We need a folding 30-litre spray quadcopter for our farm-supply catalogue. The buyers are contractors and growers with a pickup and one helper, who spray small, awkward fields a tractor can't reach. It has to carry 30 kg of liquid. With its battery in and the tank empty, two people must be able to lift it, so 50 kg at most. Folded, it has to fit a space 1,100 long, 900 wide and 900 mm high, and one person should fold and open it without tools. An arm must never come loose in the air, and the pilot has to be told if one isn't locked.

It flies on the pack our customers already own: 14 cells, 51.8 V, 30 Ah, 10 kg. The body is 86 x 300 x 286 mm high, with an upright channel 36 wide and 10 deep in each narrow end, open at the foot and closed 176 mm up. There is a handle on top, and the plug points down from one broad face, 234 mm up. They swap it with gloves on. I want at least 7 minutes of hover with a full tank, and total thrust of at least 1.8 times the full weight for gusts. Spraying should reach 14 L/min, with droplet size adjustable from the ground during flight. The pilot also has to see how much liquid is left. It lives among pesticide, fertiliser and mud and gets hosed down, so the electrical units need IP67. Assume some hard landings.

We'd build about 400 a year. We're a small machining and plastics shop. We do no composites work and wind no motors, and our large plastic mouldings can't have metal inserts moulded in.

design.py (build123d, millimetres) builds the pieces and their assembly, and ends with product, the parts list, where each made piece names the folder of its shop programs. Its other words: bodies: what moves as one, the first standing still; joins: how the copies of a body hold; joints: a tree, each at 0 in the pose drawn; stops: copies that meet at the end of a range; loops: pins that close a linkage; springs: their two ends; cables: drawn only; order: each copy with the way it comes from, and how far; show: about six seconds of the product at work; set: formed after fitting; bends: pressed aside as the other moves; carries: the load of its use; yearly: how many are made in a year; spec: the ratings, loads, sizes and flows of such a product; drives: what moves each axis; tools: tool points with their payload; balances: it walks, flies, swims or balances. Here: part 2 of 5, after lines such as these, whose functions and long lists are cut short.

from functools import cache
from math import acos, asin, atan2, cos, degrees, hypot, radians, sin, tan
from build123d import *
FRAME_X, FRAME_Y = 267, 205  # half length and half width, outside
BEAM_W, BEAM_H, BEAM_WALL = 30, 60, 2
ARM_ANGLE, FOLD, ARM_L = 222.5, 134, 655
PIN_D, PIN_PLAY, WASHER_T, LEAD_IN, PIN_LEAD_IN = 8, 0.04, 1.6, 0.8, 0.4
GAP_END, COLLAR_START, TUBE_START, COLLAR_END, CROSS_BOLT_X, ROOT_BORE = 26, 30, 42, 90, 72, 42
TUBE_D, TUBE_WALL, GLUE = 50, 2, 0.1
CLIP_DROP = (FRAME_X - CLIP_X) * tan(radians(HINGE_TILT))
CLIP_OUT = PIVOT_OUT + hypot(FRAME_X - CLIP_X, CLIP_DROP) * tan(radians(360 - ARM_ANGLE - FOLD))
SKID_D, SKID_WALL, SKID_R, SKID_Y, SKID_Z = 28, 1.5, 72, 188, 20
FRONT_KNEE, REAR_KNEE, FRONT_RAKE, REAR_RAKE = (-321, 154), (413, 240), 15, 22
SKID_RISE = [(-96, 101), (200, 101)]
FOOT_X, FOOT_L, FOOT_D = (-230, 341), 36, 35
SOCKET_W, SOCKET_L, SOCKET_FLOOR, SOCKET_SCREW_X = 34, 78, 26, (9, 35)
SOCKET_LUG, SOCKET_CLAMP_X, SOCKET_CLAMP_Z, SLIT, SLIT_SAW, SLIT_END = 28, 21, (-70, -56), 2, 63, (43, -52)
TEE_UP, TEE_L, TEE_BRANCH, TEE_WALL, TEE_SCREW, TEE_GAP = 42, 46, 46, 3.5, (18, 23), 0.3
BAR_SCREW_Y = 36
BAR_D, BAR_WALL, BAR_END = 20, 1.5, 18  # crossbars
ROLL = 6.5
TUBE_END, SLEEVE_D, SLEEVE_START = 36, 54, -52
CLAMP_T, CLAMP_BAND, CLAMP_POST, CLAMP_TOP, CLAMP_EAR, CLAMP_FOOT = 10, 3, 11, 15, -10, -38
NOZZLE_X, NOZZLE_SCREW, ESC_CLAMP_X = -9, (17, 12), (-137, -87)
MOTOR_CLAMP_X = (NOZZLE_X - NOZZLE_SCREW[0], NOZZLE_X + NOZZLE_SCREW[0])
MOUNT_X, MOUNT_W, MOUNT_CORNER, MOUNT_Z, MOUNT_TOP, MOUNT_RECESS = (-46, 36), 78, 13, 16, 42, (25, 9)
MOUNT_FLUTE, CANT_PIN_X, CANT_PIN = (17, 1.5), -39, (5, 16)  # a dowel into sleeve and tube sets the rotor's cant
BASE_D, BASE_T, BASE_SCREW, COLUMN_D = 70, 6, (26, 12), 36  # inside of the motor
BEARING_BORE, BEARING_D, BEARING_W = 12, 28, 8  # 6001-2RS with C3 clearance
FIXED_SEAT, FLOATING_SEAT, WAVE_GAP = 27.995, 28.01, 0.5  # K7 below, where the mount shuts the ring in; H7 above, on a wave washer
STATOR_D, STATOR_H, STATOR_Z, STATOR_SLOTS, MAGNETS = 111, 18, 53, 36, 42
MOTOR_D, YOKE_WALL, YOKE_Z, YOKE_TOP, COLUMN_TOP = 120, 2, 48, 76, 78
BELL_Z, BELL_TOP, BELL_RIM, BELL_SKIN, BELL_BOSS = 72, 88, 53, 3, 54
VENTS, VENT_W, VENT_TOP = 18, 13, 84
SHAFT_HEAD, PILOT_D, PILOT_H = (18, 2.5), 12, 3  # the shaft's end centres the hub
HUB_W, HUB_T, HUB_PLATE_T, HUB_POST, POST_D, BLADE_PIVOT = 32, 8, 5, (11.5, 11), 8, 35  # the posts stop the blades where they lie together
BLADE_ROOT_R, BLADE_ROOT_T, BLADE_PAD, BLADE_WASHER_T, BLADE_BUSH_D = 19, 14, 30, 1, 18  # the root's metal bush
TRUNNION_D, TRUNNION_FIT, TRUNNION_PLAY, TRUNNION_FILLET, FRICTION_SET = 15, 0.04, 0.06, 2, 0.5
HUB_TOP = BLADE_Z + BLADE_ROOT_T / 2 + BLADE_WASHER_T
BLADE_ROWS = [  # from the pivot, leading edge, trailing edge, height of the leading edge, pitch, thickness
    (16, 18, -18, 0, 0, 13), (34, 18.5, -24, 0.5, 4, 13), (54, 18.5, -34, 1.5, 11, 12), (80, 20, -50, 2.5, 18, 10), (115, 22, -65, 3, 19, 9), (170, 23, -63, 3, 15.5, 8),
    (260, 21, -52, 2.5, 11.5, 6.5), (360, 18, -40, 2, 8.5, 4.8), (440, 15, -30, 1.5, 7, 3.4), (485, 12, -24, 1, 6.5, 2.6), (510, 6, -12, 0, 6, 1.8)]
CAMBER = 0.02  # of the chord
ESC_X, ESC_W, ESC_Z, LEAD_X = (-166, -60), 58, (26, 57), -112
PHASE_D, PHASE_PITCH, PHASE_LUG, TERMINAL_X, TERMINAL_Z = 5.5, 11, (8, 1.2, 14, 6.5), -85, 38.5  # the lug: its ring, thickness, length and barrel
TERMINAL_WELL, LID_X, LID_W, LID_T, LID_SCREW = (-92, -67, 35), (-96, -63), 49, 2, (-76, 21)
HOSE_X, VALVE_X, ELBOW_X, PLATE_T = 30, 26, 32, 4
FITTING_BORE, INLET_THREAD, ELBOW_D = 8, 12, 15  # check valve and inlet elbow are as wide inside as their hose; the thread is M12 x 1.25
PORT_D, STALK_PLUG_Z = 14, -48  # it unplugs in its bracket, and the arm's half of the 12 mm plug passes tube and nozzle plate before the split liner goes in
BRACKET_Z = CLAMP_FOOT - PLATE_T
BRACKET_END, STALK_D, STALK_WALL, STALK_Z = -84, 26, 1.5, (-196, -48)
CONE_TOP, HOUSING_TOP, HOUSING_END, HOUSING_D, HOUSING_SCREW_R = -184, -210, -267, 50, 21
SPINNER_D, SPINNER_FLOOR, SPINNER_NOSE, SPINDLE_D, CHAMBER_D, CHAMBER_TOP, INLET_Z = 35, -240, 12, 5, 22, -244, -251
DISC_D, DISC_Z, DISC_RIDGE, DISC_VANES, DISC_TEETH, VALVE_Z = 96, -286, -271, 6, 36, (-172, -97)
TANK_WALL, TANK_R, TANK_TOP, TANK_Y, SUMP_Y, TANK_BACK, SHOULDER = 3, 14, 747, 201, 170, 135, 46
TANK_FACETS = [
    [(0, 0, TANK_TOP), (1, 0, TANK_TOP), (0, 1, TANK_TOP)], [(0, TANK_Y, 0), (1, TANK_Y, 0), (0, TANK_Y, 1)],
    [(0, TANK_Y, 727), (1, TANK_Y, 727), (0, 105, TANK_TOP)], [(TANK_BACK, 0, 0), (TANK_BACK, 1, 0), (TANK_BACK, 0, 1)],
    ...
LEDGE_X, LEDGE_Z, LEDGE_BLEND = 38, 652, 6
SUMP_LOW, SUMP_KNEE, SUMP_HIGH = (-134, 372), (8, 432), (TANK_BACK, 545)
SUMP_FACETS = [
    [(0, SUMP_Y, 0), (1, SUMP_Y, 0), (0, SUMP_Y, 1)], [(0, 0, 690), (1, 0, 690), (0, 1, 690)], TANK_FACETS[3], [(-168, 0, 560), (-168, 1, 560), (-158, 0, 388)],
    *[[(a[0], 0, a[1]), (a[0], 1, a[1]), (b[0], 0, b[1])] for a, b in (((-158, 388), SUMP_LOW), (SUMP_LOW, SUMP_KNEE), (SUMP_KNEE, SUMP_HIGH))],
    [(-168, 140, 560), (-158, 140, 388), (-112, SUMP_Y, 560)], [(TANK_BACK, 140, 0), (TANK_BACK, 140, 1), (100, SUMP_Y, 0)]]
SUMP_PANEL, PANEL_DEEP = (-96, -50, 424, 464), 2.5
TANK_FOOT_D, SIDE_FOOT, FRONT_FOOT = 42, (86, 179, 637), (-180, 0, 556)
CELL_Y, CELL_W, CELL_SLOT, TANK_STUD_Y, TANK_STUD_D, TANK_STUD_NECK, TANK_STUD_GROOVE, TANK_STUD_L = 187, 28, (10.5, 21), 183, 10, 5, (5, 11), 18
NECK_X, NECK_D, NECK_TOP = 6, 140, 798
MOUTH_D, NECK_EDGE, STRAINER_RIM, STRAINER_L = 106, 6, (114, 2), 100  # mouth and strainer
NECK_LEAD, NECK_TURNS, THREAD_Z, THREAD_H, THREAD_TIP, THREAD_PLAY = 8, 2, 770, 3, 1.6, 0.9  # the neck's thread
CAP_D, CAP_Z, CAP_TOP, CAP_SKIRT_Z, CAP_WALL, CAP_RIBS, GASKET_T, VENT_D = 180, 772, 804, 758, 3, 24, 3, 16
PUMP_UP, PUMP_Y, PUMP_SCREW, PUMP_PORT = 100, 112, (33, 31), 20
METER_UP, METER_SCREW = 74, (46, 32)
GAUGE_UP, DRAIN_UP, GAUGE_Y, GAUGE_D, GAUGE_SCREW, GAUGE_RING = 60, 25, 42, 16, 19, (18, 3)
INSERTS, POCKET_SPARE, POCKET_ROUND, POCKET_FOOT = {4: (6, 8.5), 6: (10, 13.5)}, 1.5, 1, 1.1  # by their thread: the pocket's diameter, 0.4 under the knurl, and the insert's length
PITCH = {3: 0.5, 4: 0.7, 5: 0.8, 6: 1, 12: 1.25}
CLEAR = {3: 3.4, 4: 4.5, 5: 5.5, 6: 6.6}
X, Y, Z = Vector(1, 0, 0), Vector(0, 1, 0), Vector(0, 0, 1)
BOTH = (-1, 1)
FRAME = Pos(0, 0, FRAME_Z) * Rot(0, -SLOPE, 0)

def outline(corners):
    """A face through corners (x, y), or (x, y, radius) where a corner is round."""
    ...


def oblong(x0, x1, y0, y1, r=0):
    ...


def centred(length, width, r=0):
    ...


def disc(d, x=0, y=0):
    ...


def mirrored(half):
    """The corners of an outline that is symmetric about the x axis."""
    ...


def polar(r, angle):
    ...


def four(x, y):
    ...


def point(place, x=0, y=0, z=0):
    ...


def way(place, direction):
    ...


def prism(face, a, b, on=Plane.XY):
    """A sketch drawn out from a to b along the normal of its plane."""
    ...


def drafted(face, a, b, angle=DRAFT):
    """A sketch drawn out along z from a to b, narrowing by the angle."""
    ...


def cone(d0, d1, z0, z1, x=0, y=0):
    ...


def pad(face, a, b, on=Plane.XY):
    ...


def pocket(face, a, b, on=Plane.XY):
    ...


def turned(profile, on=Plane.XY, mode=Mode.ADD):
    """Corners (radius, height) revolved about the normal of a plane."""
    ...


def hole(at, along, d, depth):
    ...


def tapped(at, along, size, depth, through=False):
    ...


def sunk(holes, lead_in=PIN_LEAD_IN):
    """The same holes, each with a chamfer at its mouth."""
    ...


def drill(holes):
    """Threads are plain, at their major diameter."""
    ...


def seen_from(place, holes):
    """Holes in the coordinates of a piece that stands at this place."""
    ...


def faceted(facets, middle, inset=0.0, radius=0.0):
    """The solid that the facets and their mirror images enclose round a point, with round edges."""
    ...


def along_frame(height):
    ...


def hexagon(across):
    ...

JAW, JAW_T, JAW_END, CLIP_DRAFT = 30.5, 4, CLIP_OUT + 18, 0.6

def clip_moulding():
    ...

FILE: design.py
BUMPER_X, BUMPER_D, BUMPER_H, BUMPER_STEM = CLIP_OUT + 9, 11, 7, 4
BUMPER_HOLES = [hole((BUMPER_X, jaw * (JAW + JAW_T) - CLIP_DROP, 0), -Y * jaw, BUMPER_STEM, JAW_T + 1) for jaw in BOTH]


def make_arm_clip():
    with BuildPart() as clip:
        add(clip_moulding())
        drill(BUMPER_HOLES)
    return clip.part


def make_clip_bumper():
    r = BUMPER_STEM / 2
    with BuildPart() as bumper:
        turned([(0, -JAW_T - 2.5), (r - 0.5, -JAW_T - 2.5), (r + 0.7, -JAW_T - 0.15), (r, -JAW_T - 0.15), (r, 0), (BUMPER_D / 2, 0), (BUMPER_D / 2 - 0.5, BUMPER_H, 4.5), (0, BUMPER_H)])
    return bumper.part


# ---- Landing gear. A leg's coordinates: z up the leg from the frame's underside, x away from the middle
def leg_place(end, y=0):
    (x, z), rake = (FRONT_KNEE, FRONT_RAKE) if end < 0 else (REAR_KNEE, REAR_RAKE)
    up = Vector(-end * sin(radians(rake)), 0, cos(radians(rake)))
    below = -BEAM_H / 2 - point(FRAME.inverse(), x, 0, z).Z
    return Plane(Vector(x, y, z) + up * (below / up.dot(way(FRAME, Z))), x_dir=Y.cross(up) * end, z_dir=up).location


LEG_ENDS = [point(leg_place(end), z=-SOCKET_FLOOR) for end in BOTH]


def foot_corner(x, before, after):
    """Where the two straights would meet that run into the bend at a foot."""
    touch = [degrees(atan2(z - SKID_Z - SKID_R, i - x) + turn * acos(SKID_R / hypot(i - x, z - SKID_Z - SKID_R))) % 360 for (i, z), turn in ((before, 1), (after, -1))]
    across, down = polar(SKID_R / cos(radians((touch[1] - touch[0]) % 360 / 2)), touch[0] + (touch[1] - touch[0]) % 360 / 2)
    return x + across, SKID_Z + SKID_R + down


SKID_PATH = [(LEG_ENDS[0].X, LEG_ENDS[0].Z), FRONT_KNEE, foot_corner(FOOT_X[0], FRONT_KNEE, SKID_RISE[0]), *SKID_RISE, foot_corner(FOOT_X[1], SKID_RISE[1], REAR_KNEE), REAR_KNEE, (LEG_ENDS[1].X, LEG_ENDS[1].Z)]
SKID_HOLES = [hole((x, 0, SKID_Z + SKID_D / 2), -Z, 3.3, SKID_WALL + 2) for x in FOOT_X]


def make_skid():
    with BuildPart() as skid:
        with BuildLine(Plane.XZ) as path:
            FilletPolyline(*SKID_PATH, radius=SKID_R)
        with BuildSketch(Plane(path.line @ 0, z_dir=path.line % 0)):
            Circle(SKID_D / 2)
            Circle(SKID_D / 2 - SKID_WALL, mode=Mode.SUBTRACT)
        sweep(path=path.line)
        drill(SKID_HOLES)
    return skid.part


def socket_side(end):
    """The socket's outline from the side: its top lies under the frame's corner."""
    inner, outer = (point(leg_place(end).inverse() * FRAME, end * (FRAME_X - x), 0, -BEAM_H / 2) for x in (50 if end < 0 else 43, -16 if end < 0 else -26))
    return [(inner.X, inner.Z), (outer.X, outer.Z, 2), (SOCKET_LUG - 6, -42, 8.5), (SOCKET_LUG, -49, 3), (SOCKET_LUG, -SOCKET_L, 3), (-SOCKET_W / 2, -SOCKET_L, 2),
            (-SOCKET_W / 2 - 6, -56, 12), (inner.X - 1, inner.Z - 22, 12)]


def socket_holes(end):
    return seen_from(leg_place(end), [tapped(point(FRAME, end * (FRAME_X - x), 0, -BEAM_H / 2), way(FRAME, -Z), 6, 12) for x in SOCKET_SCREW_X])


SOCKET_CLAMPS = [(SOCKET_CLAMP_X, z) for z in SOCKET_CLAMP_Z]
CLAMP_SEAT = 7


def leg_socket(end):
    with BuildPart() as socket:
        pad(outline(socket_side(end)), -SOCKET_W / 2, SOCKET_W / 2, Plane.XZ)
        drill([*sunk([hole((0, 0, -SOCKET_L), Z, SKID_D + 0.1, SOCKET_L - SOCKET_FLOOR)], LEAD_IN), *socket_holes(end)])
        pocket(oblong(SLIT_END[0] - SLIT_SAW / 2, SLIT_END[0] + SLIT_SAW / 2, -2 * SOCKET_L, SLIT_END[1] + SLIT_SAW / 2, SLIT_SAW / 2), -SLIT / 2, SLIT / 2, Plane.XZ)
        for x, z in SOCKET_CLAMPS:
            drill([tapped((x, -SOCKET_W / 2, z), Y, 4, SOCKET_W, through=True)])
            drill([hole((x, -SOCKET_W / 2, z), Y, CLEAR[4], SOCKET_W / 2), hole((x, -SOCKET_W / 2, z), Y, 8, CLAMP_SEAT)])
    return socket.part


def make_front_socket():
    return leg_socket(-1)


def make_rear_socket():
    return leg_socket(1)


TEE_PLAN = [(-TEE_L / 2, -25), (TEE_L / 2, -25), (TEE_L / 2, 27, 4), (BAR_D / 2 + TEE_WALL + 1, TEE_BRANCH), (-BAR_D / 2 - TEE_WALL - 1, TEE_BRANCH), (-TEE_L / 2, 27, 4)]
TEE_FLANGE, TEE_BOSS = TEE_GAP + 3, BAR_D / 2 + TEE_WALL + 0.2


def make_tee_half():
    with BuildPart() as tee:
        pad(disc(SKID_D + 2 * TEE_WALL), -TEE_L, TEE_L, Plane.YZ)
        pad(disc(BAR_D + 2 * TEE_WALL), 0, -2 * TEE_BRANCH, Plane.XZ)
        pad(oblong(-TEE_L, TEE_L, 0, TEE_BRANCH), 0, TEE_FLANGE)
        add(cone(10.4, 10, 0, TEE_BOSS, 0, BAR_SCREW_Y))
        add(drafted(outline(TEE_PLAN), TEE_GAP, SKID_D), mode=Mode.INTERSECT)
        pocket(disc(SKID_D), -TEE_L, TEE_L, Plane.YZ)
        pocket(disc(BAR_D), 0, -2 * TEE_BRANCH, Plane.XZ)
        drill([hole((side * TEE_SCREW[0], TEE_SCREW[1], TEE_FLANGE), -Z, CLEAR[4], TEE_FLANGE) for side in BOTH])
        add(cone(CLEAR[4], CLEAR[4] + 0.2, BAR_D / 2 - 1, TEE_BOSS, 0, BAR_SCREW_Y), mode=Mode.SUBTRACT)
    return tee.part


BAR_HOLES = [hole((BAR_D / 2, 0, side * (SKID_Y - BAR_SCREW_Y)), -X, CLEAR[4], BAR_D + 1) for side in BOTH]


def make_crossbar():
    with BuildPart() as bar:
        pad(disc(BAR_D) - disc(BAR_D - 2 * BAR_WALL), BAR_END - SKID_Y, SKID_Y - BAR_END)
        drill(BAR_HOLES)
    return bar.part


FOOT_TOP, FOOT_LIFT = FOOT_D / 2 + 6, 2.5


def foot_hole():
    """Straight below, and flared above to follow the skid's bend."""
    lift = SKID_R - (SKID_R ** 2 - (FOOT_L / 2) ** 2) ** 0.5 + 0.7
    mouths = [Plane.YZ.offset(x) * Pos(0, rise / 2) * oblong(-SKID_D / 2, SKID_D / 2, -(SKID_D + rise) / 2, (SKID_D + rise) / 2, SKID_D / 2 - 0.1).outer_wire()
              for x, rise in ((-FOOT_L / 2, lift), (0, 0), (FOOT_L / 2, lift))]
    return Solid.make_loft(mouths)


def make_foot():
    top = FOOT_D / 2 + FOOT_LIFT
    with BuildPart() as foot:
        pad(outline([(-FOOT_D / 2, -SKID_Z, 3), (FOOT_D / 2, -SKID_Z, 3), (FOOT_D / 2, top, FOOT_D / 2), (-FOOT_D / 2, top, FOOT_D / 2)]), -FOOT_L / 2, FOOT_L / 2, Plane.YZ)
        pad(disc(13), 0, FOOT_TOP)
        add(foot_hole(), mode=Mode.SUBTRACT)
        drill([hole((0, 0, FOOT_TOP), -Z, CLEAR[4], FOOT_TOP)])
    return foot.part


# ---- Arm tube and motor set
TUBE_PORTS = [hole((x, 0, -SLEEVE_D / 2), Z, PORT_D, 7) for x in (NOZZLE_X, NOZZLE_X + HOSE_X)]  # for the atomiser's lead and hose
LEAD_PORT = hole((LEAD_X, 0, TUBE_D / 2), -Z, 22, 9)
PORT_LEADS = {**{pole: (1, pole * 4.2, 5.5) for pole in BOTH}, "signal": (-5.5, 0, 5), "lamp": (7, 0, 2.5)}  # the controller's leads in it: place and diameter
CANT_SEAT = hole((CANT_PIN_X, 0, SLEEVE_D / 2), -Z, CANT_PIN[0], 6)


def arm_tube(roll):
    """Drawn about the motor's axis; the cross bolt stands along the hinge."""
    with BuildPart() as tube:
        pad(disc(TUBE_D) - disc(TUBE_D - 2 * TUBE_WALL), TUBE_START - ARM_L, TUBE_END, Plane.YZ)
        across = way(Rot(-roll, 0, 0), Z)
        drill([*TUBE_PORTS, CANT_SEAT, LEAD_PORT, hole(X * (CROSS_BOLT_X - ARM_L) + across * TUBE_D / 2, -across, CLEAR[5], TUBE_D)])
    return tube.part


def make_left_tube():
    return arm_tube(ROLL)


def make_right_tube():
    return arm_tube(-ROLL)


SLEEVE_WALL = 1.9


def make_tube_sleeve():
    with BuildPart() as sleeve:
        pad(disc(SLEEVE_D) - disc(SLEEVE_D - 2 * SLEEVE_WALL), SLEEVE_START, TUBE_END, Plane.YZ)
        drill([*TUBE_PORTS, CANT_SEAT])
    return sleeve.part


def liner(port, bore):
    """A rubber ring in a port of tube and sleeve."""
    with BuildPart() as ring:
        pad(disc(port["d"] + 0.4) - disc(bore), -0.5, port["depth"] - 1)
    return ring.part


def make_port_grommet():
    """It lines the port under the controller, and grips each lead in a hole of its own, so that neither shaking nor folding moves them there."""
    r, low = LEAD_PORT["d"] / 2 + 0.2, TUBE_D / 2 - LEAD_PORT["depth"] + 1.5
    with BuildPart() as grommet:
        turned([(0, ESC_Z[0]), (r, ESC_Z[0]), (r, low + 2.4), (r + 0.6, low + 1.6), (r - 0.6, low), (0, low)])
        drill([hole((x, y, ESC_Z[0]), -Z, d, LEAD_PORT["depth"]) for x, y, d in PORT_LEADS.values()])
    return grommet.part


def clamp_outline(d, foot):
    """A U round the tube, with a post for a screw on each side. The motor's clamps have a foot, and long posts that lean on the tube."""
    r, out, ear = d / 2, d / 2 + CLAMP_BAND, CLAMP_EAR if foot else 2
    lower = [(out, -20, 8), (17, CLAMP_FOOT, 3)] if foot else [(out, -out, out)]
    right = [(r, -r, r), (r, CLAMP_TOP), (r + CLAMP_POST, CLAMP_TOP, 1), (r + CLAMP_POST, ear, 1), (out, ear, 1 - foot / 2), *lower]
    return outline([*right, *[(-c[0], *c[1:]) for c in right[::-1]]])


MOTOR_POST, ESC_POST = SLEEVE_D / 2 + 7, TUBE_D / 2 + 6
MOTOR_CLAMP_HOLES = [
    *[hole((side * MOTOR_POST, CLAMP_TOP, 0), -Y, CLEAR[4], CLAMP_TOP - CLAMP_EAR + 1) for side in BOTH],
    *[tapped((side * NOZZLE_SCREW[1], CLAMP_FOOT, 0), Y, 3, 9) for side in BOTH]]
ESC_CLAMP_HOLES = [tapped((side * ESC_POST, CLAMP_TOP, 0), -Y, 4, CLAMP_TOP - 1, through=True) for side in BOTH]


def make_motor_clamp():
    with BuildPart() as clamp:
        pad(clamp_outline(SLEEVE_D, True), -CLAMP_T / 2, CLAMP_T / 2)
        drill(MOTOR_CLAMP_HOLES)
    return clamp.part


def make_controller_clamp():
    with BuildPart() as clamp:
        pad(clamp_outline(TUBE_D, False), -CLAMP_T / 2, CLAMP_T / 2)
        drill(ESC_CLAMP_HOLES)
    return clamp.part


NOZZLE_SCREWS, NOZZLE_PLATE = four(*NOZZLE_SCREW), (46, 46, 6)


def make_nozzle_plate():
    with BuildPart() as plate:
        pad(centred(*NOZZLE_PLATE), 0, PLATE_T)
        drill([hole((0, 0, PLATE_T), -Z, PORT_D, PLATE_T), *[hole((x, y, PLATE_T), -Z, 4, PLATE_T) for x, y in NOZZLE_SCREWS]])
    return plate.part


BLANKING_PLATE = (44, 36, 4)


def make_blanking_plate():
    """It closes a front arm's nozzle plate."""
    with BuildPart() as plate:
        pad(centred(*BLANKING_PLATE), 0, PLATE_T)
        drill([hole((x, y, PLATE_T), -Z, 4, PLATE_T) for x, y in NOZZLE_SCREWS])
    return plate.part


MOUNT_PLAN = mirrored([(MOUNT_X[1], MOUNT_W / 2 - MOUNT_CORNER, 4), (MOUNT_X[1] - MOUNT_CORNER, MOUNT_W / 2, 4), (MOUNT_X[0] + MOUNT_CORNER, MOUNT_W / 2, 4), (MOUNT_X[0], MOUNT_W / 2 - MOUNT_CORNER, 4)])
MOUNT_POCKET, POCKET_FLOOR, BASE_SEAT = (-20, 2, 19, 35), 24, 32
MOUNT_CLAMP_HOLES = [tapped((x, side * MOTOR_POST, MOUNT_Z), Z, 4, 13) for x in MOTOR_CLAMP_X for side in BOTH]


MOUNT_DOWEL = hole((CANT_PIN_X, 0, MOUNT_TOP), -Z, CANT_PIN[0], MOUNT_TOP - MOUNT_Z)


def mount_outline():
    """With a flute down each corner."""
    d, deep = MOUNT_FLUTE
    out = (d / 2 - deep) / 2 ** 0.5 - MOUNT_CORNER / 2
    return outline(MOUNT_PLAN).cut(*[disc(d, x + end * out, side * (MOUNT_W / 2 + out)) for end, x in zip(BOTH, MOUNT_X) for side in BOTH]).face()


def make_motor_mount():
    with BuildPart() as mount:
        pad(mount_outline(), MOUNT_Z, MOUNT_TOP)
        pocket(disc(SLEEVE_D), *MOUNT_X, Plane.YZ)
        pocket(disc(MOUNT_RECESS[0]), MOUNT_TOP, MOUNT_TOP - MOUNT_RECESS[1])
        x0, x1, near, far = MOUNT_POCKET
        for side in BOTH:
            pocket(oblong(x0, x1, side * near, side * far, 5.5), MOUNT_TOP, POCKET_FLOOR)
        for x, y in four(*BASE_SCREW):
            drill([hole((x, y, MOUNT_TOP), -Z, CLEAR[4], MOUNT_TOP - MOUNT_Z), hole((x, y, MOUNT_Z), Z, 8, BASE_SEAT - MOUNT_Z)])
        drill([*MOUNT_CLAMP_HOLES, *sunk([MOUNT_DOWEL])])
    return mount.part


BASE_Z = MOUNT_TOP + BASE_T
BASE_OUTSIDE = [(COLUMN_D / 2 - 0.53, COLUMN_TOP), (COLUMN_D / 2 - 0.03, COLUMN_TOP - 0.5), (COLUMN_D / 2 - 0.03, STATOR_Z), (21, STATOR_Z), (21, BASE_Z), (BASE_D / 2 - 0.5, BASE_Z), (BASE_D / 2, BASE_Z - 0.5), (BASE_D / 2, MOUNT_TOP)]
WAVE_Z = COLUMN_TOP - BEARING_W - WAVE_GAP
BASE_INSIDE = [(FIXED_SEAT / 2 + 0.4, MOUNT_TOP), (FIXED_SEAT / 2, MOUNT_TOP + 0.4), (FIXED_SEAT / 2, MOUNT_TOP + BEARING_W), (12.5, MOUNT_TOP + BEARING_W), (12.5, WAVE_Z),
               (FLOATING_SEAT / 2, WAVE_Z), (FLOATING_SEAT / 2, COLUMN_TOP - 0.4), (FLOATING_SEAT / 2 + 0.4, COLUMN_TOP)]
BASE_HOLES = [tapped((x, y, MOUNT_TOP), Z, 4, BASE_T, through=True) for x, y in four(*BASE_SCREW)]


def make_motor_base():
    with BuildPart() as base:
        turned([*BASE_OUTSIDE, *BASE_INSIDE])  # both seats for 6001 bearings
        drill(BASE_HOLES)
    return base.part


BELL_R, YOKE_IN, BELL_FLOOR = MOTOR_D / 2 - 1, MOTOR_D / 2 - YOKE_WALL, COLUMN_TOP + 1
BELL_OUTSIDE = [(YOKE_IN - 0.53, BELL_Z), (YOKE_IN - 0.03, BELL_Z + 0.5), (YOKE_IN - 0.03, YOKE_TOP), (BELL_R, YOKE_TOP), (BELL_R, BELL_TOP - 2.5), (BELL_R - 6, BELL_TOP)]
BELL_INSIDE = [(SHAFT_HEAD[0] / 2 + 0.25, BELL_TOP), (SHAFT_HEAD[0] / 2 + 0.25, BELL_TOP - SHAFT_HEAD[1]), (BEARING_BORE / 2, BELL_TOP - SHAFT_HEAD[1]), (BEARING_BORE / 2, COLUMN_TOP), (8, COLUMN_TOP), (8, BELL_FLOOR),
               (BELL_BOSS / 2, BELL_FLOOR), (BELL_BOSS / 2, BELL_TOP - BELL_SKIN), (BELL_RIM, BELL_TOP - BELL_SKIN), (BELL_RIM, BELL_Z)]
BELL_HOLES = [tapped((x, y, BELL_TOP), -Z, 4, BELL_TOP - BELL_FLOOR, through=True) for x, y in four(*HUB_POST)]


def make_motor_bell():
    with BuildPart() as bell:
        turned([*BELL_OUTSIDE, *BELL_INSIDE])
        with BuildSketch(Plane.XY.offset(BELL_Z)):
            with PolarLocations(BELL_RIM + 3, VENTS):
                Rectangle(9, VENT_W)
        extrude(amount=VENT_TOP - BELL_Z, mode=Mode.SUBTRACT)
        drill(BELL_HOLES)
    return bell.part


SHAFT_END, JOURNAL_R = MOUNT_TOP + 0.5, BEARING_BORE / 2 + 0.0025  # k5; the shaft ends short, so that its screw clamps rings and spacer

SHAFT_PROFILE = [(0, SHAFT_END), (5.5, SHAFT_END), (JOURNAL_R, SHAFT_END + 0.5), (JOURNAL_R, COLUMN_TOP), (6.015, COLUMN_TOP + 0.5), (6.015, BELL_TOP - SHAFT_HEAD[1]), (SHAFT_HEAD[0] / 2, BELL_TOP - SHAFT_HEAD[1]), (SHAFT_HEAD[0] / 2, BELL_TOP),
                 (PILOT_D / 2 - 0.01, BELL_TOP), (PILOT_D / 2 - 0.01, BELL_TOP + PILOT_H - 0.5), (PILOT_D / 2 - 0.51, BELL_TOP + PILOT_H), (0, BELL_TOP + PILOT_H)]
SHAFT_HOLE = tapped((0, 0, SHAFT_END), Z, 6, 13)


def make_motor_shaft():
    with BuildPart() as shaft:
        turned(SHAFT_PROFILE)
        drill([SHAFT_HOLE])
    return shaft.part


SPACER_D, SPACER_BORE, SPACER_Z = 16, 12.1, (MOUNT_TOP + BEARING_W, COLUMN_TOP - BEARING_W)


def make_bearing_spacer():
    with BuildPart() as sleeve:
        pad(disc(SPACER_D) - disc(SPACER_BORE), *SPACER_Z)
    return sleeve.part


HUB_PLAN = (2 * BLADE_PIVOT + HUB_W, HUB_W, HUB_W / 2)
POST_REACH = hypot(BLADE_PIVOT - HUB_POST[0], HUB_POST[1])
BLADE_FOLD = round(degrees(atan2(HUB_POST[1], HUB_POST[0] - BLADE_PIVOT) - asin((BLADE_ROOT_R + POST_D / 2) / POST_REACH)), 1)
TRUNNION_TOP, TRUNNION_R = HUB_TOP + HUB_PLATE_T - FRICTION_SET, (TRUNNION_D - TRUNNION_FIT) / 2
TRUNNION_PROFILE = [(0, BELL_TOP), (TRUNNION_R + TRUNNION_FILLET, BELL_TOP), (TRUNNION_R + TRUNNION_FILLET, BELL_TOP + HUB_T), (TRUNNION_R, BELL_TOP + HUB_T, TRUNNION_FILLET),
                    (TRUNNION_R, TRUNNION_TOP - PIN_LEAD_IN), (TRUNNION_R - PIN_LEAD_IN, TRUNNION_TOP), (0, TRUNNION_TOP)]
HUB_PIVOTS = [tapped((end * BLADE_PIVOT, 0, TRUNNION_TOP), -Z, 6, 11.5) for end in BOTH]
HUB_PILOT = sunk([hole((0, 0, BELL_TOP), Z, PILOT_D, HUB_T + 1)])


def make_blade_hub():
    with BuildPart() as hub:
        pad(centred(*HUB_PLAN), BELL_TOP, BELL_TOP + HUB_T)
        with Locations(*[(x, y, BELL_TOP) for x, y in four(*HUB_POST)]):
            Cylinder(POST_D / 2, HUB_TOP - BELL_TOP, align=(Align.CENTER, Align.CENTER, Align.MIN))
        for end in BOTH:
            turned(TRUNNION_PROFILE, Plane((end * BLADE_PIVOT, 0, 0)))
        drill([*HUB_PIVOTS, *HUB_PILOT, *[hole((x, y, HUB_TOP), -Z, 4.2, HUB_TOP - BELL_TOP) for x, y in four(*HUB_POST)]])
    return hub.part


HUB_WINDOW = (22, 12, 6)
PLATE_SEATS = sunk([hole((end * BLADE_PIVOT, 0, 0), Z, TRUNNION_D, HUB_PLATE_T) for end in BOTH])


def hub_plate_blank():
    return centred(*HUB_PLAN).cut(centred(*HUB_WINDOW), *[disc(CLEAR[4], x, y) for x, y in four(*HUB_POST)]).face()


def make_hub_plate():
    with BuildPart() as plate:
        pad(hub_plate_blank(), 0, HUB_PLATE_T)
        drill(PLATE_SEATS)
    return plate.part


def make_blade_bush():
    """Its chamfers clear the trunnion's fillet."""
    r = (TRUNNION_D + TRUNNION_PLAY) / 2
    with BuildPart() as bush:
        turned([(r + 0.6, 0), (BLADE_BUSH_D / 2, 0), (BLADE_BUSH_D / 2, BLADE_ROOT_T), (r + 0.6, BLADE_ROOT_T), (r, BLADE_ROOT_T - 0.6), (r, 0.6)])
    return bush.part


def blade_point(row, share, side=0.0):
    """A point of a section, at this share of the chord: on its camber line, its back (1) or its face (-1)."""
    x, lead, trail, high, pitch, thick = row
    chord, inside = lead - trail, min(max(share, 0), 1)
    half = 0.35 + (thick / 2 - 0.35) * 3.08 * inside ** 0.5 * (1 - inside) ** 1.5
    camber = 4 * CAMBER * chord * min(pitch / 10, 1) * inside * (1 - inside)
    return Vector(x, lead - share * chord, high - share * chord * tan(radians(pitch)) + camber + side * half)


BLADE_SHARES = (0, 0.03, 0.1, 0.25, 0.45, 0.7, 1)


def blade_section(row):
    back, face = ([blade_point(row, share, side) for share in BLADE_SHARES] for side in (1, -1))
    steps = [share ** 0.7 for share in BLADE_SHARES]
    return Wire([Edge.make_spline(back, parameters=steps), Edge.make_line(back[-1], face[-1]), Edge.make_spline(face, parameters=steps), Edge.make_line(face[0], back[0])])


BLADE_ROOT = [(-BLADE_ROOT_R, -BLADE_ROOT_R, BLADE_ROOT_R), (BLADE_PAD, -BLADE_ROOT_R, 3), (BLADE_PAD, BLADE_ROOT_R, 3), (-BLADE_ROOT_R, BLADE_ROOT_R, BLADE_ROOT_R)]


@cache
def make_anticlockwise_blade():
    with BuildPart() as blade:
        add(Solid.make_loft([blade_section(row) for row in BLADE_ROWS]))
        for side in BOTH:
            add(drafted(outline(BLADE_ROOT), 0, side * BLADE_ROOT_T / 2, 2))
        drill([hole((0, 0, BLADE_ROOT_T / 2), -Z, BLADE_BUSH_D, BLADE_ROOT_T)])
    return blade.part


def make_clockwise_blade():
    return mirror(make_anticlockwise_blade(), Plane.XZ)


def make_stator():
    with BuildPart() as stator:
        turned([(COLUMN_D / 2, STATOR_Z), (38, STATOR_Z), (38, STATOR_Z + STATOR_H), (35, STATOR_Z + STATOR_H), (35, STATOR_Z + 4), (22, STATOR_Z + 4), (22, STATOR_Z + STATOR_H), (COLUMN_D / 2, STATOR_Z + STATOR_H)])
        # the resin that closes over its windings
        turned([(36.5, STATOR_Z - 3.5), (51.8, STATOR_Z - 3.5), (51.8, STATOR_Z + STATOR_H + 3.5), (36.5, STATOR_Z + STATOR_H + 3.5)])
        with PolarLocations(0, STATOR_SLOTS):
            add(prism(oblong(37, STATOR_D / 2 - 0.1, -2, 2), STATOR_Z, STATOR_Z + STATOR_H))
    return stator.part


def make_magnet_ring():
    with BuildPart() as ring:
        turned([(YOKE_IN, YOKE_Z), (MOTOR_D / 2 - 0.8, YOKE_Z), (MOTOR_D / 2, YOKE_Z + 0.8), (MOTOR_D / 2, YOKE_TOP), (YOKE_IN, YOKE_TOP)])
        with PolarLocations(0, MAGNETS):
            add(prism(oblong(STATOR_D / 2 + 0.6, YOKE_IN + 0.2, -3.4, 3.4), STATOR_Z - 0.5, STATOR_Z + STATOR_H + 0.5))
    return ring.part


RACE = [(8.55, 2.5), (7.8, 3.3), (7.8, BEARING_W - 3.3), (8.55, BEARING_W - 2.5)]  # the balls are drawn as one ring with the outer race


def make_bearing_outer_ring():
    with BuildPart() as ring:
        turned([(8.6, 0.3), (11.9, 0.3), (11.9, 0), (BEARING_D / 2, 0), (BEARING_D / 2, BEARING_W), (11.9, BEARING_W), (11.9, BEARING_W - 0.3), (8.6, BEARING_W - 0.3), *[(r + 0.05, z) for r, z in RACE[::-1]]])
    return ring.part


def make_bearing_inner_ring():
    with BuildPart() as ring:
        turned([(BEARING_BORE / 2, 0), (RACE[0][0], 0), *RACE, (RACE[0][0], BEARING_W), (BEARING_BORE / 2, BEARING_W)])
    return ring.part


def washer(bore, outside, thick):
    with BuildPart() as ring:
        pad(disc(outside) - disc(bore), 0, thick)
    return ring.part


ESC_LUG, PHASE_Y, PHASE_Z = MOUNT_Z + 6, (-PHASE_PITCH, 0, PHASE_PITCH), TERMINAL_Z + PHASE_LUG[3] / 2
TERMINALS = [tapped((TERMINAL_X, y, TERMINAL_Z), -Z, 4, 6.5) for y in PHASE_Y]
LID_HOLES = [tapped((LID_SCREW[0], side * LID_SCREW[1], ESC_Z[1] - LID_T), -Z, 3, 6) for side in BOTH]
PHASE_WAYS = [hole((LID_X[1], y, PHASE_Z), -X, PHASE_D, LID_X[1] - TERMINAL_WELL[1] + 1) for y in PHASE_Y]


def make_motor_controller():
    (x0, x1), (z0, z1), half = ESC_X, ESC_Z, ESC_W / 2
    with BuildPart() as box:
        pad(outline([(-half, z0), (half, z0), (half, z1 - 4, 2), (half - 4, z1, 2), (4 - half, z1, 2), (-half, z1 - 4, 2)]), x0, x1 - 3, Plane.YZ)
        chamfer(box.faces().sort_by(Axis.X)[0].edges().group_by(Axis.Z)[-1], 0.8)
        pad(oblong(-half + 3, half - 3, z0 + 2, MOUNT_TOP, 3), x1 - 3, MOUNT_X[0] - 0.5, Plane.YZ)
        # the terminals' well and the channel that leads to it, both open above; the wall between them is the lower half of the leads' seal
        back, wall, wide = TERMINAL_WELL
        pocket(oblong(back, wall, -wide / 2, wide / 2), z1, TERMINAL_Z)
        pocket(oblong(wall, LID_X[1], -wide / 2, wide / 2), z1, PHASE_Z)
        pocket(oblong(LID_X[1], MOUNT_X[0], -wide / 2, wide / 2), z1, TERMINAL_Z)
        pocket(oblong(LID_X[0] - 0.2, LID_X[1], -LID_W / 2 - 0.2, LID_W / 2 + 0.2), z1, z1 - LID_T)
        drill([*TERMINALS, *LID_HOLES, *PHASE_WAYS])
        for x in ESC_CLAMP_X:
            pad(oblong(-half + 4, half - 4, MOUNT_Z, z0), x - 7, x + 7, Plane.YZ)
            pad(oblong(x - 6, x + 6, -ESC_POST - 5, ESC_POST + 5, 3), MOUNT_Z, ESC_LUG)
            for side in BOTH:
                drill([hole((x, side * ESC_POST, z1), -Z, 8, z1 - ESC_LUG), hole((x, side * ESC_POST, ESC_LUG), -Z, CLEAR[4], 6)])
        pocket(disc(TUBE_D), x0, x1, Plane.YZ)
        pocket(oblong(x0 + 8, LID_X[0] - 5, 8 - half, half - 8, 4), z1, z1 - 1)
        with Locations(*[(x, 0, z1 - 1) for x in (x0 + 14, LID_X[0] - 11)]):
            Cylinder(2.5, 2)
        # each side has the head of a case screw, a slot beside the motor, and a raised panel between the clamps
        for side in BOTH:
            pad(disc(5, x1 - 16, z0 + 14), side * (half - 1), side * (half + 1), Plane.XZ)
            pocket(oblong(x1 - 12, x1 - 2, z0 + 12, z0 + 16, 1.9), side * (half - 1.5), side * (half + 1), Plane.XZ)
            pad(oblong(ESC_CLAMP_X[0] + 12, ESC_CLAMP_X[1] - 12, z0, z0 + 12), side * (half - 1), side * (half + 1), Plane.XZ)
        drill([hole((x0, 0, z0 + 16), X, 5, 2)])
    return box.part


def make_terminal_cover():
    """Its tongue is the upper half of the leads' seal, and clamps them."""
    _, wall, wide = TERMINAL_WELL
    with BuildPart() as lid:
        pad(oblong(*LID_X, -LID_W / 2, LID_W / 2, 2), ESC_Z[1] - LID_T, ESC_Z[1])
        pad(oblong(wall, LID_X[1], 0.1 - wide / 2, wide / 2 - 0.1), PHASE_Z, ESC_Z[1] - LID_T)
        drill([*PHASE_WAYS, *[hole(h["at"], Z, CLEAR[3], LID_T) for h in LID_HOLES]])
    return lid.part


def make_phase_lug():
    ring, thick, long, barrel = PHASE_LUG
    with BuildPart() as lug:
        pad(oblong(-ring / 2, ring / 2 + 2, -ring / 2, ring / 2, 3), 0, thick)
        pad(disc(barrel, 0, barrel / 2 + 0.05), ring / 2 + 1, long, Plane.YZ)
        drill([hole((0, 0, 0), Z, 4.3, thick)])
    return lug.part


LAMP_END, LENS_D = TUBE_END + 10, 32


def make_lamp():
    with BuildPart() as lamp:
        turned([(0, TUBE_END - 5), (TUBE_D / 2 - TUBE_WALL - 0.05, TUBE_END - 5), (TUBE_D / 2 - TUBE_WALL - 0.05, TUBE_END), (SLEEVE_D / 2, TUBE_END), (SLEEVE_D / 2, LAMP_END - 5), (21, LAMP_END), (LENS_D / 2, LAMP_END), (LENS_D / 2, LAMP_END - 4), (0, LAMP_END - 4)], Plane.YZ)
        with Locations(Plane.YZ.offset(LAMP_END)):
            with PolarLocations(23, 12):
                Box(4, 4, 6, mode=Mode.SUBTRACT)
    return lamp.part


def make_lamp_lens():
    with BuildPart() as lens:
        turned([(0, LAMP_END - 4), (LENS_D / 2 - 0.05, LAMP_END - 4), (LENS_D / 2 - 0.05, LAMP_END), (19, LAMP_END), (19, LAMP_END + 2, 1), (13, LAMP_END + 2), (11, LAMP_END + 4, 2), (0, LAMP_END + 4)], Plane.YZ)
        pad(oblong(-10, 10, -38, -16, 3), LAMP_END, LAMP_END + 2, Plane.YZ)
        pad(oblong(-10, 10, -38, -SLEEVE_D / 2 - 1, 3), TUBE_END + 1, LAMP_END, Plane.YZ)
        pad(disc(4, TUBE_END + 6, -33), -11, 11, Plane.XZ)  # the screw heads in its tab
    return lens.part


# ---- Atomiser
BRACKET_BEAK, BRACKET_BOX, BRACKET_WALL = HOSE_X + 10, (-24.5, 21, 22.5), 2.2  # the box under its flange: both ends, and half its width


def make_atomiser_bracket():
    under, grow, (back, front, half) = BRACKET_Z - PLATE_T, (STALK_Z[1] - BRACKET_END) * tan(radians(0.6)), BRACKET_BOX
    with BuildPart() as bracket:
        add(drafted(outline(mirrored([(BRACKET_BEAK, 9, 6), (24, 25, 6), (-27, 25, 6)])), BRACKET_Z, under))
        add(drafted(oblong(back, front, -half, half, 3), under, BRACKET_END, 0.6))
        # it is cored from below, where the screws lie, and open toward the hose
        add(drafted(oblong(back + BRACKET_WALL, front + 5, BRACKET_WALL - half, half - BRACKET_WALL, 1.5), BRACKET_END, under, 0.6), mode=Mode.SUBTRACT)
        add(cone(STALK_D + 8, STALK_D + 7, under, BRACKET_END, 0, 0))
        add([drafted(web, under, BRACKET_END, 0.6) for web in (oblong(back + 1, -10, -1.4, 1.4), oblong(-1.4, 1.4, 1 - half, half - 1), oblong(10, front, -1.4, 1.4))])
        pocket(outline([(back - 1, BRACKET_END + 10), (back + 7, BRACKET_END), (back - 1, BRACKET_END)]), -half - 1, half + 1, Plane.XZ)
        add(cone(20, 18, under, under - 14, HOSE_X, 0))
        add([cone(STALK_D + 0.1, STALK_D + 0.1 + 2 * grow, STALK_Z[1], BRACKET_END), cone(19, 19.4, BRACKET_Z, STALK_Z[1]), cone(13, 13.6, BRACKET_Z, under - 14, HOSE_X, 0)], mode=Mode.SUBTRACT)
        add([cone(3.4, 3.6, BRACKET_Z, under, x, y) for x, y in NOZZLE_SCREWS], mode=Mode.SUBTRACT)
    return bracket.part


def make_atomiser_stalk():
    with BuildPart() as stalk:
        pad(disc(STALK_D) - disc(STALK_D - 2 * STALK_WALL), *STALK_Z)
    return stalk.part


CONE_OUTSIDE = [(15.5, CONE_TOP), (16, CONE_TOP - 4), (HOUSING_D / 2, HOUSING_TOP + 7), (HOUSING_D / 2, HOUSING_TOP), (SPINNER_D / 2 - 0.05, HOUSING_TOP), (SPINNER_D / 2 - 0.05, HOUSING_TOP - 1.6), (SPINNER_D / 2 - 0.45, HOUSING_TOP - 2)]
CONE_INSIDE = [(11, HOUSING_TOP - 2), (11, STALK_Z[0]), (STALK_D / 2 + GLUE, STALK_Z[0]), (STALK_D / 2 + GLUE, CONE_TOP - 0.5), (STALK_D / 2 + GLUE + 0.5, CONE_TOP)]
HOUSING_SCREWS, CONE_SEAT = [polar(HOUSING_SCREW_R, a) for a in range(45, 360, 90)], HOUSING_TOP + 5


def make_atomiser_cone():
    with BuildPart() as cap:
        turned([*CONE_OUTSIDE, *CONE_INSIDE])
        for x, y in HOUSING_SCREWS:
            drill([hole((x, y, CONE_TOP), -Z, 6, CONE_TOP - CONE_SEAT), hole((x, y, CONE_SEAT), -Z, CLEAR[3], CONE_SEAT - HOUSING_TOP + 3)])
    return cap.part


HOUSING_OUTSIDE = [(HOUSING_D / 2, HOUSING_TOP), (HOUSING_D / 2, HOUSING_TOP - 14), (HOUSING_D / 2 - 1, HOUSING_TOP - 15), (HOUSING_D / 2 - 1, HOUSING_END + 9), (20, HOUSING_END + 5), (15, HOUSING_END + 5), (15, HOUSING_END)]
HOUSING_INSIDE = [(CHAMBER_D / 2, HOUSING_END), (CHAMBER_D / 2, CHAMBER_TOP), (SPINNER_NOSE / 2, CHAMBER_TOP), (SPINNER_NOSE / 2, SPINNER_FLOOR), (SPINNER_D / 2, SPINNER_FLOOR), (SPINNER_D / 2, HOUSING_TOP - 0.5), (SPINNER_D / 2 + 0.5, HOUSING_TOP)]
HOUSING_PLUG = tapped((-HOUSING_D / 2, 0, HOUSING_TOP - 8), X, 3, (HOUSING_D - SPINNER_D) / 2 + 0.5, through=True)  # a screw closes the hole through which the motor is glued in
HOUSING_INLET = {**tapped((HOUSING_D / 2 - 1, 0, INLET_Z), -X, INLET_THREAD, 16, through=True), "pitch": PITCH[INLET_THREAD]}
HOUSING_HOLES = [*[tapped((x, y, HOUSING_TOP), -Z, 3, 7) for x, y in HOUSING_SCREWS], HOUSING_INLET, HOUSING_PLUG]


def make_atomiser_housing():
    with BuildPart() as housing:
        turned([*HOUSING_OUTSIDE, *HOUSING_INSIDE])
        drill(HOUSING_HOLES)
    return housing.part


def make_atomiser_motor():
    """Its long nose carries the lip seal, and shields the spindle from the liquid."""
    with BuildPart() as motor:
        turned([(0, HOUSING_TOP - 2), (SPINNER_D / 2 - 0.03, HOUSING_TOP - 2), (SPINNER_D / 2 - 0.03, SPINNER_FLOOR), (SPINNER_NOSE / 2 - 0.03, SPINNER_FLOOR), (SPINNER_NOSE / 2 - 0.03, HOUSING_END), (SPINDLE_D / 2 + 0.05, HOUSING_END),
                (SPINDLE_D / 2 + 0.05, SPINNER_FLOOR + 3), (11, SPINNER_FLOOR + 3), (11, HOUSING_TOP - 6), (0, HOUSING_TOP - 6)])
    return motor.part


DISC_HUB, DISC_FLOOR = HOUSING_END - 7, DISC_Z + 3
SPINDLE_HOLE = tapped((0, 0, DISC_FLOOR + 0.1), Z, 3, 8)


def make_atomiser_spindle():
    with BuildPart() as spindle:
        turned([(0, HOUSING_TOP - 6.2), (10.5, HOUSING_TOP - 6.2), (10.5, SPINNER_FLOOR + 3.2), (SPINDLE_D / 2, SPINNER_FLOOR + 3.2), (SPINDLE_D / 2, HOUSING_END - 1), (4, HOUSING_END - 1), (4, DISC_HUB), (SPINDLE_D / 2, DISC_HUB), (SPINDLE_D / 2, DISC_FLOOR + 0.1), (0, DISC_FLOOR + 0.1)])
        pocket(oblong(2, 4, -3, 3), DISC_HUB, DISC_FLOOR)
        drill([SPINDLE_HOLE])
    return spindle.part


DISC_SECTION = [(0, DISC_FLOOR), (20, DISC_FLOOR), (35, DISC_RIDGE - 2), (37.5, DISC_RIDGE - 2), (DISC_D / 2 - 2.4, DISC_Z), (DISC_D / 2, DISC_Z), (DISC_D / 2 - 0.1, DISC_Z + 0.8), (38.5, DISC_RIDGE), (34.3, DISC_RIDGE),
                (19.3, DISC_FLOOR + 2), (5, DISC_FLOOR + 2), (4.8, DISC_HUB), (0, DISC_HUB)]


def make_spray_disc():
    with BuildPart() as wheel:
        turned(DISC_SECTION)
        with PolarLocations(0, DISC_VANES):
            add(drafted(oblong(4, 21, -0.7, 0.7), DISC_FLOOR + 1, DISC_HUB - 3))
        with PolarLocations(0, DISC_TEETH):
            add(prism(outline([(35, 0), (38, -0.9), (38, 0.9)]), DISC_RIDGE - 0.5, DISC_RIDGE + 2))
        pocket(disc(SPINDLE_D + 0.1) & oblong(-3, 2.05, -3, 3), DISC_HUB, DISC_FLOOR)
    return wheel.part


def make_check_valve():
    with BuildPart() as valve:
        turned([(FITTING_BORE / 2, VALVE_Z[0]), (6, VALVE_Z[0]), (6, VALVE_Z[1] - 12), (8, VALVE_Z[1] - 12), (8, VALVE_Z[1]), (FITTING_BORE / 2, VALVE_Z[1])], Plane((VALVE_X, 0, 0)))
        pad(oblong(STALK_D / 2 - 3, VALVE_X - 4.5, -4, 4), VALVE_Z[0] + 4, VALVE_Z[1] - 4)
        pad(disc(STALK_D + 2) & oblong(-6, 20, -20, 20), VALVE_Z[0] + 10, VALVE_Z[1] - 10)
        pocket(disc(STALK_D), *VALVE_Z)
    return valve.part


ELBOW_TOP = INLET_Z + 26


def make_inlet_elbow():
    r, seat, tip = INLET_THREAD / 2, HOUSING_D / 2 - 1, HOUSING_D / 2 - 9
    with BuildPart() as elbow:
        turned([(0, tip), (r, tip), (r, seat), (r + 1, seat), (r + 1, ELBOW_X), (0, ELBOW_X)], Plane((0, 0, INLET_Z), z_dir=X))
        pad(disc(ELBOW_D, ELBOW_X, 0), INLET_Z - ELBOW_D / 2, ELBOW_TOP)
        drill([hole((ELBOW_X, 0, ELBOW_TOP), -Z, FITTING_BORE, ELBOW_TOP - INLET_Z + FITTING_BORE / 2 + 0.5)])
        drill([hole((tip, 0, INLET_Z), X, FITTING_BORE, ELBOW_X - tip)])
    return elbow.part


# ---- Tank
def on_sump(low, high, up, y=0):
    """A place on the sump's underside: x up its slope, z out of the tank."""
    a, slope = Vector(low[0], y, low[1]), Vector(high[0] - low[0], 0, high[1] - low[1]).normalized()
    return Plane(a + slope * up, x_dir=slope, z_dir=Y.cross(slope)).location


PUMPS = [on_sump(SUMP_LOW, SUMP_KNEE, PUMP_UP, side * PUMP_Y) for side in BOTH]
METER, GAUGE, DRAIN = on_sump(SUMP_KNEE, SUMP_HIGH, METER_UP), *[on_sump(SUMP_LOW, SUMP_KNEE, up, GAUGE_Y) for up in (GAUGE_UP, DRAIN_UP)]
TANK_NUTS = [*[place * Pos(x, y) for place, pattern in ((PUMPS[0], PUMP_SCREW), (PUMPS[1], PUMP_SCREW), (METER, METER_SCREW)) for x, y in four(*pattern)], *[place * Pos(0, side * GAUGE_SCREW) for place in (GAUGE, DRAIN) for side in BOTH]]
FOOT_NUTS = [Plane(spot, x_dir=X, z_dir=-Z).location for spot in (*[(SIDE_FOOT[0], side * TANK_STUD_Y, SIDE_FOOT[2]) for side in BOTH], FRONT_FOOT)]
TANK_HOLES = [hole(place.position, way(place, -Z), d, TANK_WALL + 3) for places, d in ((PUMPS, PUMP_PORT), ([GAUGE, DRAIN], GAUGE_D)) for place in places]
TANK_FEET = [(SIDE_FOOT[0], -SIDE_FOOT[1], SIDE_FOOT[2]), SIDE_FOOT, FRONT_FOOT]


def thread_turn(crest, z):
    """One turn of the neck's 60 degree thread, from its crest to below its root."""
    deep = THREAD_H + 0.3
    half = THREAD_TIP / 2 + deep * tan(radians(30))
    section = Plane.XZ * outline([(crest, z - THREAD_TIP / 2), (crest, z + THREAD_TIP / 2), (crest - deep, z + half), (crest - deep, z - half)])
    return Solid.sweep(section, Edge.make_helix(NECK_LEAD, NECK_LEAD, crest, (0, 0, z)), is_frenet=True)


def neck_thread(crest=NECK_D / 2 + THREAD_H):
    return [Pos(NECK_X, 0, k * NECK_LEAD) * thread_turn(crest, THREAD_Z) for k in range(NECK_TURNS)]


@cache
def tank_skin():
    """The tank's outside as one solid."""
    upper = faceted([*TANK_FACETS, along_frame(SHOULDER)], (0, 0, 680), TANK_R)
    ledge = prism(oblong(LEDGE_X - TANK_R, 200, 0, LEDGE_Z + TANK_R), -TANK_Y, TANK_Y, Plane.XZ)
    core = upper.cut(ledge).fuse(faceted(SUMP_FACETS, (0, 0, 560), TANK_R) - prism(oblong(-200, -120, 620, 700), -TANK_Y, TANK_Y, Plane.XZ)).clean()
    skin = core.solid().offset_3d([], TANK_R)
    r = TANK_FOOT_D / 2
    foot = prism(oblong(-r, 2 * r, -r, r, r), 0, 70)
    foot = foot.fillet(7, foot.edges().group_by(Axis.Z)[0])
    feet = [Pos(spot) * Rot(0, 0, inward) * foot for spot, inward in zip(TANK_FEET, (90, -90, 0))]
    # a blend under each ledge keeps the wall from thinning in the corners beside the foot
    out, low = SUMP_Y + LEDGE_BLEND, LEDGE_Z - LEDGE_BLEND
    blend = prism(outline([(SUMP_Y - 1, low), (SUMP_Y, low), (SUMP_Y, LEDGE_Z, LEDGE_BLEND), (out, LEDGE_Z), (out, LEDGE_Z + 1), (SUMP_Y - 1, LEDGE_Z + 1)]), LEDGE_X - 1, SIDE_FOOT[0], Plane.YZ)
    r = NECK_D / 2
    neck = Solid.revolve(Plane.XZ * outline([(0, TANK_TOP - 9), (r + 8, TANK_TOP - 9), (r + 8, TANK_TOP), (r, TANK_TOP, 6), (r, NECK_TOP, NECK_EDGE), (0, NECK_TOP)]), 360, Axis.Z)
    return skin.fuse(*feet, blend, blend.mirror(Plane.XZ), Pos(NECK_X, 0) * neck).clean().solid()


def pocket_profile(size, wall=0):
    """An insert's blind pocket, or the wall that closes over it."""
    r, deep = INSERTS[size][0] / 2 + wall, INSERTS[size][1] + POCKET_SPARE + wall
    foot = [(r + POCKET_FOOT, 0), (r + POCKET_FOOT, 0.1 - wall), (r, -wall - POCKET_FOOT)] if wall else [(r, 0)]
    return [(0, 0), *foot, (r, -deep, POCKET_ROUND + wall), (0, -deep)]


def tank_dents(wall=0):
    """What reaches into the skin: the inserts' pockets, and a shallow panel in each side of the sump."""
    dents = []
    for size, places in ((4, TANK_NUTS), (6, FOOT_NUTS)):
        dent = Solid.revolve(Plane.XZ * outline([(r, z or 1, *corner) for r, z, *corner in pocket_profile(size, wall)]), 360, Axis.Z)
        dents += [place * dent for place in places]
    x0, x1, z0, z1 = SUMP_PANEL
    out = 1.5 * wall
    panel = Rot(90, 0, 0) * drafted(oblong(x0 - out, x1 + out, z0 - out, z1 + out, 10 + out), SUMP_Y + 0.5, SUMP_Y - PANEL_DEEP - wall, 45)
    return [*dents, panel, panel.mirror(Plane.XZ)]


def tank_outside():
    return tank_skin().fuse(*neck_thread()).cut(*tank_dents())


def tank_room():
    return tank_skin().offset_3d([], -TANK_WALL).cut(*tank_dents(TANK_WALL))


def make_tank():
    outside, room = tank_outside(), tank_room()
    with BuildPart() as tank:
        add(outside)
        add(room, mode=Mode.SUBTRACT)
        for sink in neck_thread(NECK_D / 2 - TANK_WALL + 0.35):  # the wall sinks a little behind the thread
            add(sink, mode=Mode.SUBTRACT)
        pocket(disc(MOUTH_D, NECK_X), NECK_TOP, NECK_TOP - TANK_WALL - 1)
        drill(TANK_HOLES)
    return tank.part


CAP_IN, CAP_BORE, CAP_RELIEF = CAP_TOP - CAP_WALL, NECK_D / 2 + THREAD_PLAY, (790, 796)
CAP_OUTSIDE = [(VENT_D / 2, CAP_IN), (VENT_D / 2, CAP_TOP), (CAP_D / 2 - 2.5, CAP_TOP, 7), (CAP_D / 2 - 1.8, CAP_Z), (CAP_D / 2 - 4.3, CAP_Z), (CAP_D / 2 - 5.3, CAP_IN, 4), (CAP_BORE + 4.8, CAP_IN, 1), (CAP_BORE + 4.4, CAP_SKIRT_Z)]
GROOVE_Z = THREAD_Z + THREAD_PLAY * tan(radians(30)) - 0.02  # the gasket lifts the cap against the thread's lower flank


def cap_body(draft=0.0):
    with BuildPart() as cap:
        turned([*CAP_OUTSIDE, (CAP_BORE, CAP_SKIRT_Z), (CAP_BORE - draft, CAP_IN)])
        with PolarLocations(0, CAP_RIBS):
            add(drafted(oblong(CAP_D / 2 - 3.6, CAP_D / 2, -4, 4, 1), CAP_Z, CAP_TOP - 7))
    return cap.part


def make_tank_cap():
    with BuildPart() as cap:
        add(cap_body())
        groove = thread_turn(CAP_BORE + THREAD_H, GROOVE_Z)
        for k in range(-2, 2):
            add(Pos(0, 0, k * NECK_LEAD) * groove, mode=Mode.SUBTRACT)
        add((Pos(0, 0, 2 * NECK_LEAD) * groove).split(Plane.XY.offset(CAP_RELIEF[1] - 0.5), Keep.BOTTOM), mode=Mode.SUBTRACT)
        pocket(disc(2 * (CAP_BORE + THREAD_H + 0.1)), *CAP_RELIEF)
    return cap.part


def make_vent_valve():
    r = VENT_D / 2
    with BuildPart() as vent:
        turned([(0, CAP_TOP + 4), (12, CAP_TOP + 4, 3), (14, CAP_TOP), (r, CAP_TOP), (r, CAP_IN), (r + 0.35, CAP_IN), (r - 0.4, CAP_IN - 5), (r - 1.2, CAP_IN - 5), (r - 1.2, CAP_TOP + 2), (0, CAP_TOP + 2)])
    return vent.part


def make_strainer():
    """It hangs by its rim in the tank's mouth, inside the cap's gasket."""
    r, (rim, thick), floor = MOUTH_D / 2 - 0.5, STRAINER_RIM, NECK_TOP - STRAINER_L
    with BuildPart() as basket:
        turned([(rim / 2, NECK_TOP + thick), (rim / 2, NECK_TOP), (r, NECK_TOP), (r - 9, floor), (0, floor), (0, floor + 1.5), (r - 10.4, floor + 1.5), (r - 1.5, NECK_TOP + thick)])
        with Locations((0, 0, floor)):
            with PolarLocations(28, 8):
                Cylinder(9, 4, mode=Mode.SUBTRACT)
    return basket.part


def insert_thread(size):
    return tapped((0, 0, 0), -Z, size, INSERTS[size][1], through=True)


def tank_insert(size):
    """Its knurl, which melts 0.2 into the pocket's wall, is drawn plain at its root"""
    r, long = INSERTS[size][0] / 2, INSERTS[size][1]
    with BuildPart() as nut:
        turned([(0, 0), (r, 0), (r, PIN_LEAD_IN - long), (r - PIN_LEAD_IN, -long), (0, -long)])
        drill([insert_thread(size)])
    return nut.part


TANK_STUD_THREAD, TANK_STUD_KEY = 11, (4, 3.5)
TANK_STUD_TOP = [(0, TANK_STUD_THREAD), (2.4, TANK_STUD_THREAD), (3, TANK_STUD_THREAD - 0.6), (3, 2), (2.2, 2), (2.2, 0)]
TANK_STUD_TIP = [(TANK_STUD_D / 2, 4 - TANK_STUD_L), (TANK_STUD_D / 2 - 1.8, -TANK_STUD_L), (0, -TANK_STUD_L)]
TANK_STUD_PILOT = hole((0, 0, -TANK_STUD_L), Z, TANK_STUD_KEY[0], TANK_STUD_KEY[1] + 0.5)

def make_tank_stud():
    with BuildPart() as stud:
        turned([*TANK_STUD_TOP, (TANK_STUD_D / 2, 0), *TANK_STUD_TIP])
        pocket(disc(TANK_STUD_D + 1) - disc(TANK_STUD_NECK), *(-z for z in TANK_STUD_GROOVE))
        drill([TANK_STUD_PILOT])
        pocket(hexagon(TANK_STUD_KEY[0]), -TANK_STUD_L, TANK_STUD_KEY[1] - TANK_STUD_L)
    return stud.part


PUMP_PLATE, PUMP_INLET, PUMP_OUTLET = 6, 14, (27, 52)


def make_pump():
    """Its inlet looks up and ends flush with the sump's floor: the air rises out of it, and the impeller is flooded before it starts.
    Wet, it makes 0.75 bar, which opens the check valve and drives the air out of the hoses. The outlet points up the slope."""
    with BuildPart() as pump:
        pad(centred(80, 76, 7), 0, PUMP_PLATE)
        turned([(0, -TANK_WALL), (PUMP_PORT / 2, -TANK_WALL), (PUMP_PORT / 2, 0), (35, 0), (35, 12), (37, 14), (37, 32), (38.5, 32), (38.5, 36), (31, 42, 6), (0, 42)])
        # the lugs and screw heads of its lid
        for x, y in [polar(37, angle) for angle in range(30, 360, 60)]:
            pad(disc(7, x, y), 24, 36)
            pad(disc(4.5, x, y), 36, 38.5)
        pad(oblong(-10, 8, -11, 11, 4), 42, PUMP_OUTLET[1] + 9)
        turned([(0, 0), (8, 0), (8, PUMP_OUTLET[0] - 12), (9.5, PUMP_OUTLET[0] - 12), (9.5, PUMP_OUTLET[0]), (0, PUMP_OUTLET[0])], Plane((0, 0, PUMP_OUTLET[1]), z_dir=X))
        drill([hole((0, 0, -TANK_WALL), Z, PUMP_INLET, TANK_WALL + PUMP_PLATE), hole((0, 0, 4), Z, 44, 28), hole((0, 0, 30), Z, 9, PUMP_OUTLET[1] - 26), hole((0, 0, PUMP_OUTLET[1]), X, 9, PUMP_OUTLET[0])])
        drill([hole((x, y, PUMP_PLATE), -Z, CLEAR[4], PUMP_PLATE) for x, y in four(*PUMP_SCREW)])
    return pump.part


def make_pump_impeller():
    with BuildPart() as impeller:
        turned([(0, 12), (20, 12), (20, 14), (21.95, 14), (21.95, 16), (14, 16), (14, 31.9), (0, 31.9)])
        with PolarLocations(0, 6):
            add(prism(outline([(6, 0), (19, -5), (19.5, -3.5), (6.5, 1.5)]), 3.6, 12))
        with PolarLocations(19.5, 6):
            Cylinder(2, 60, mode=Mode.SUBTRACT)
    return impeller.part


METER_PLATE, METER_PORT = 4, (38, 16, 20)
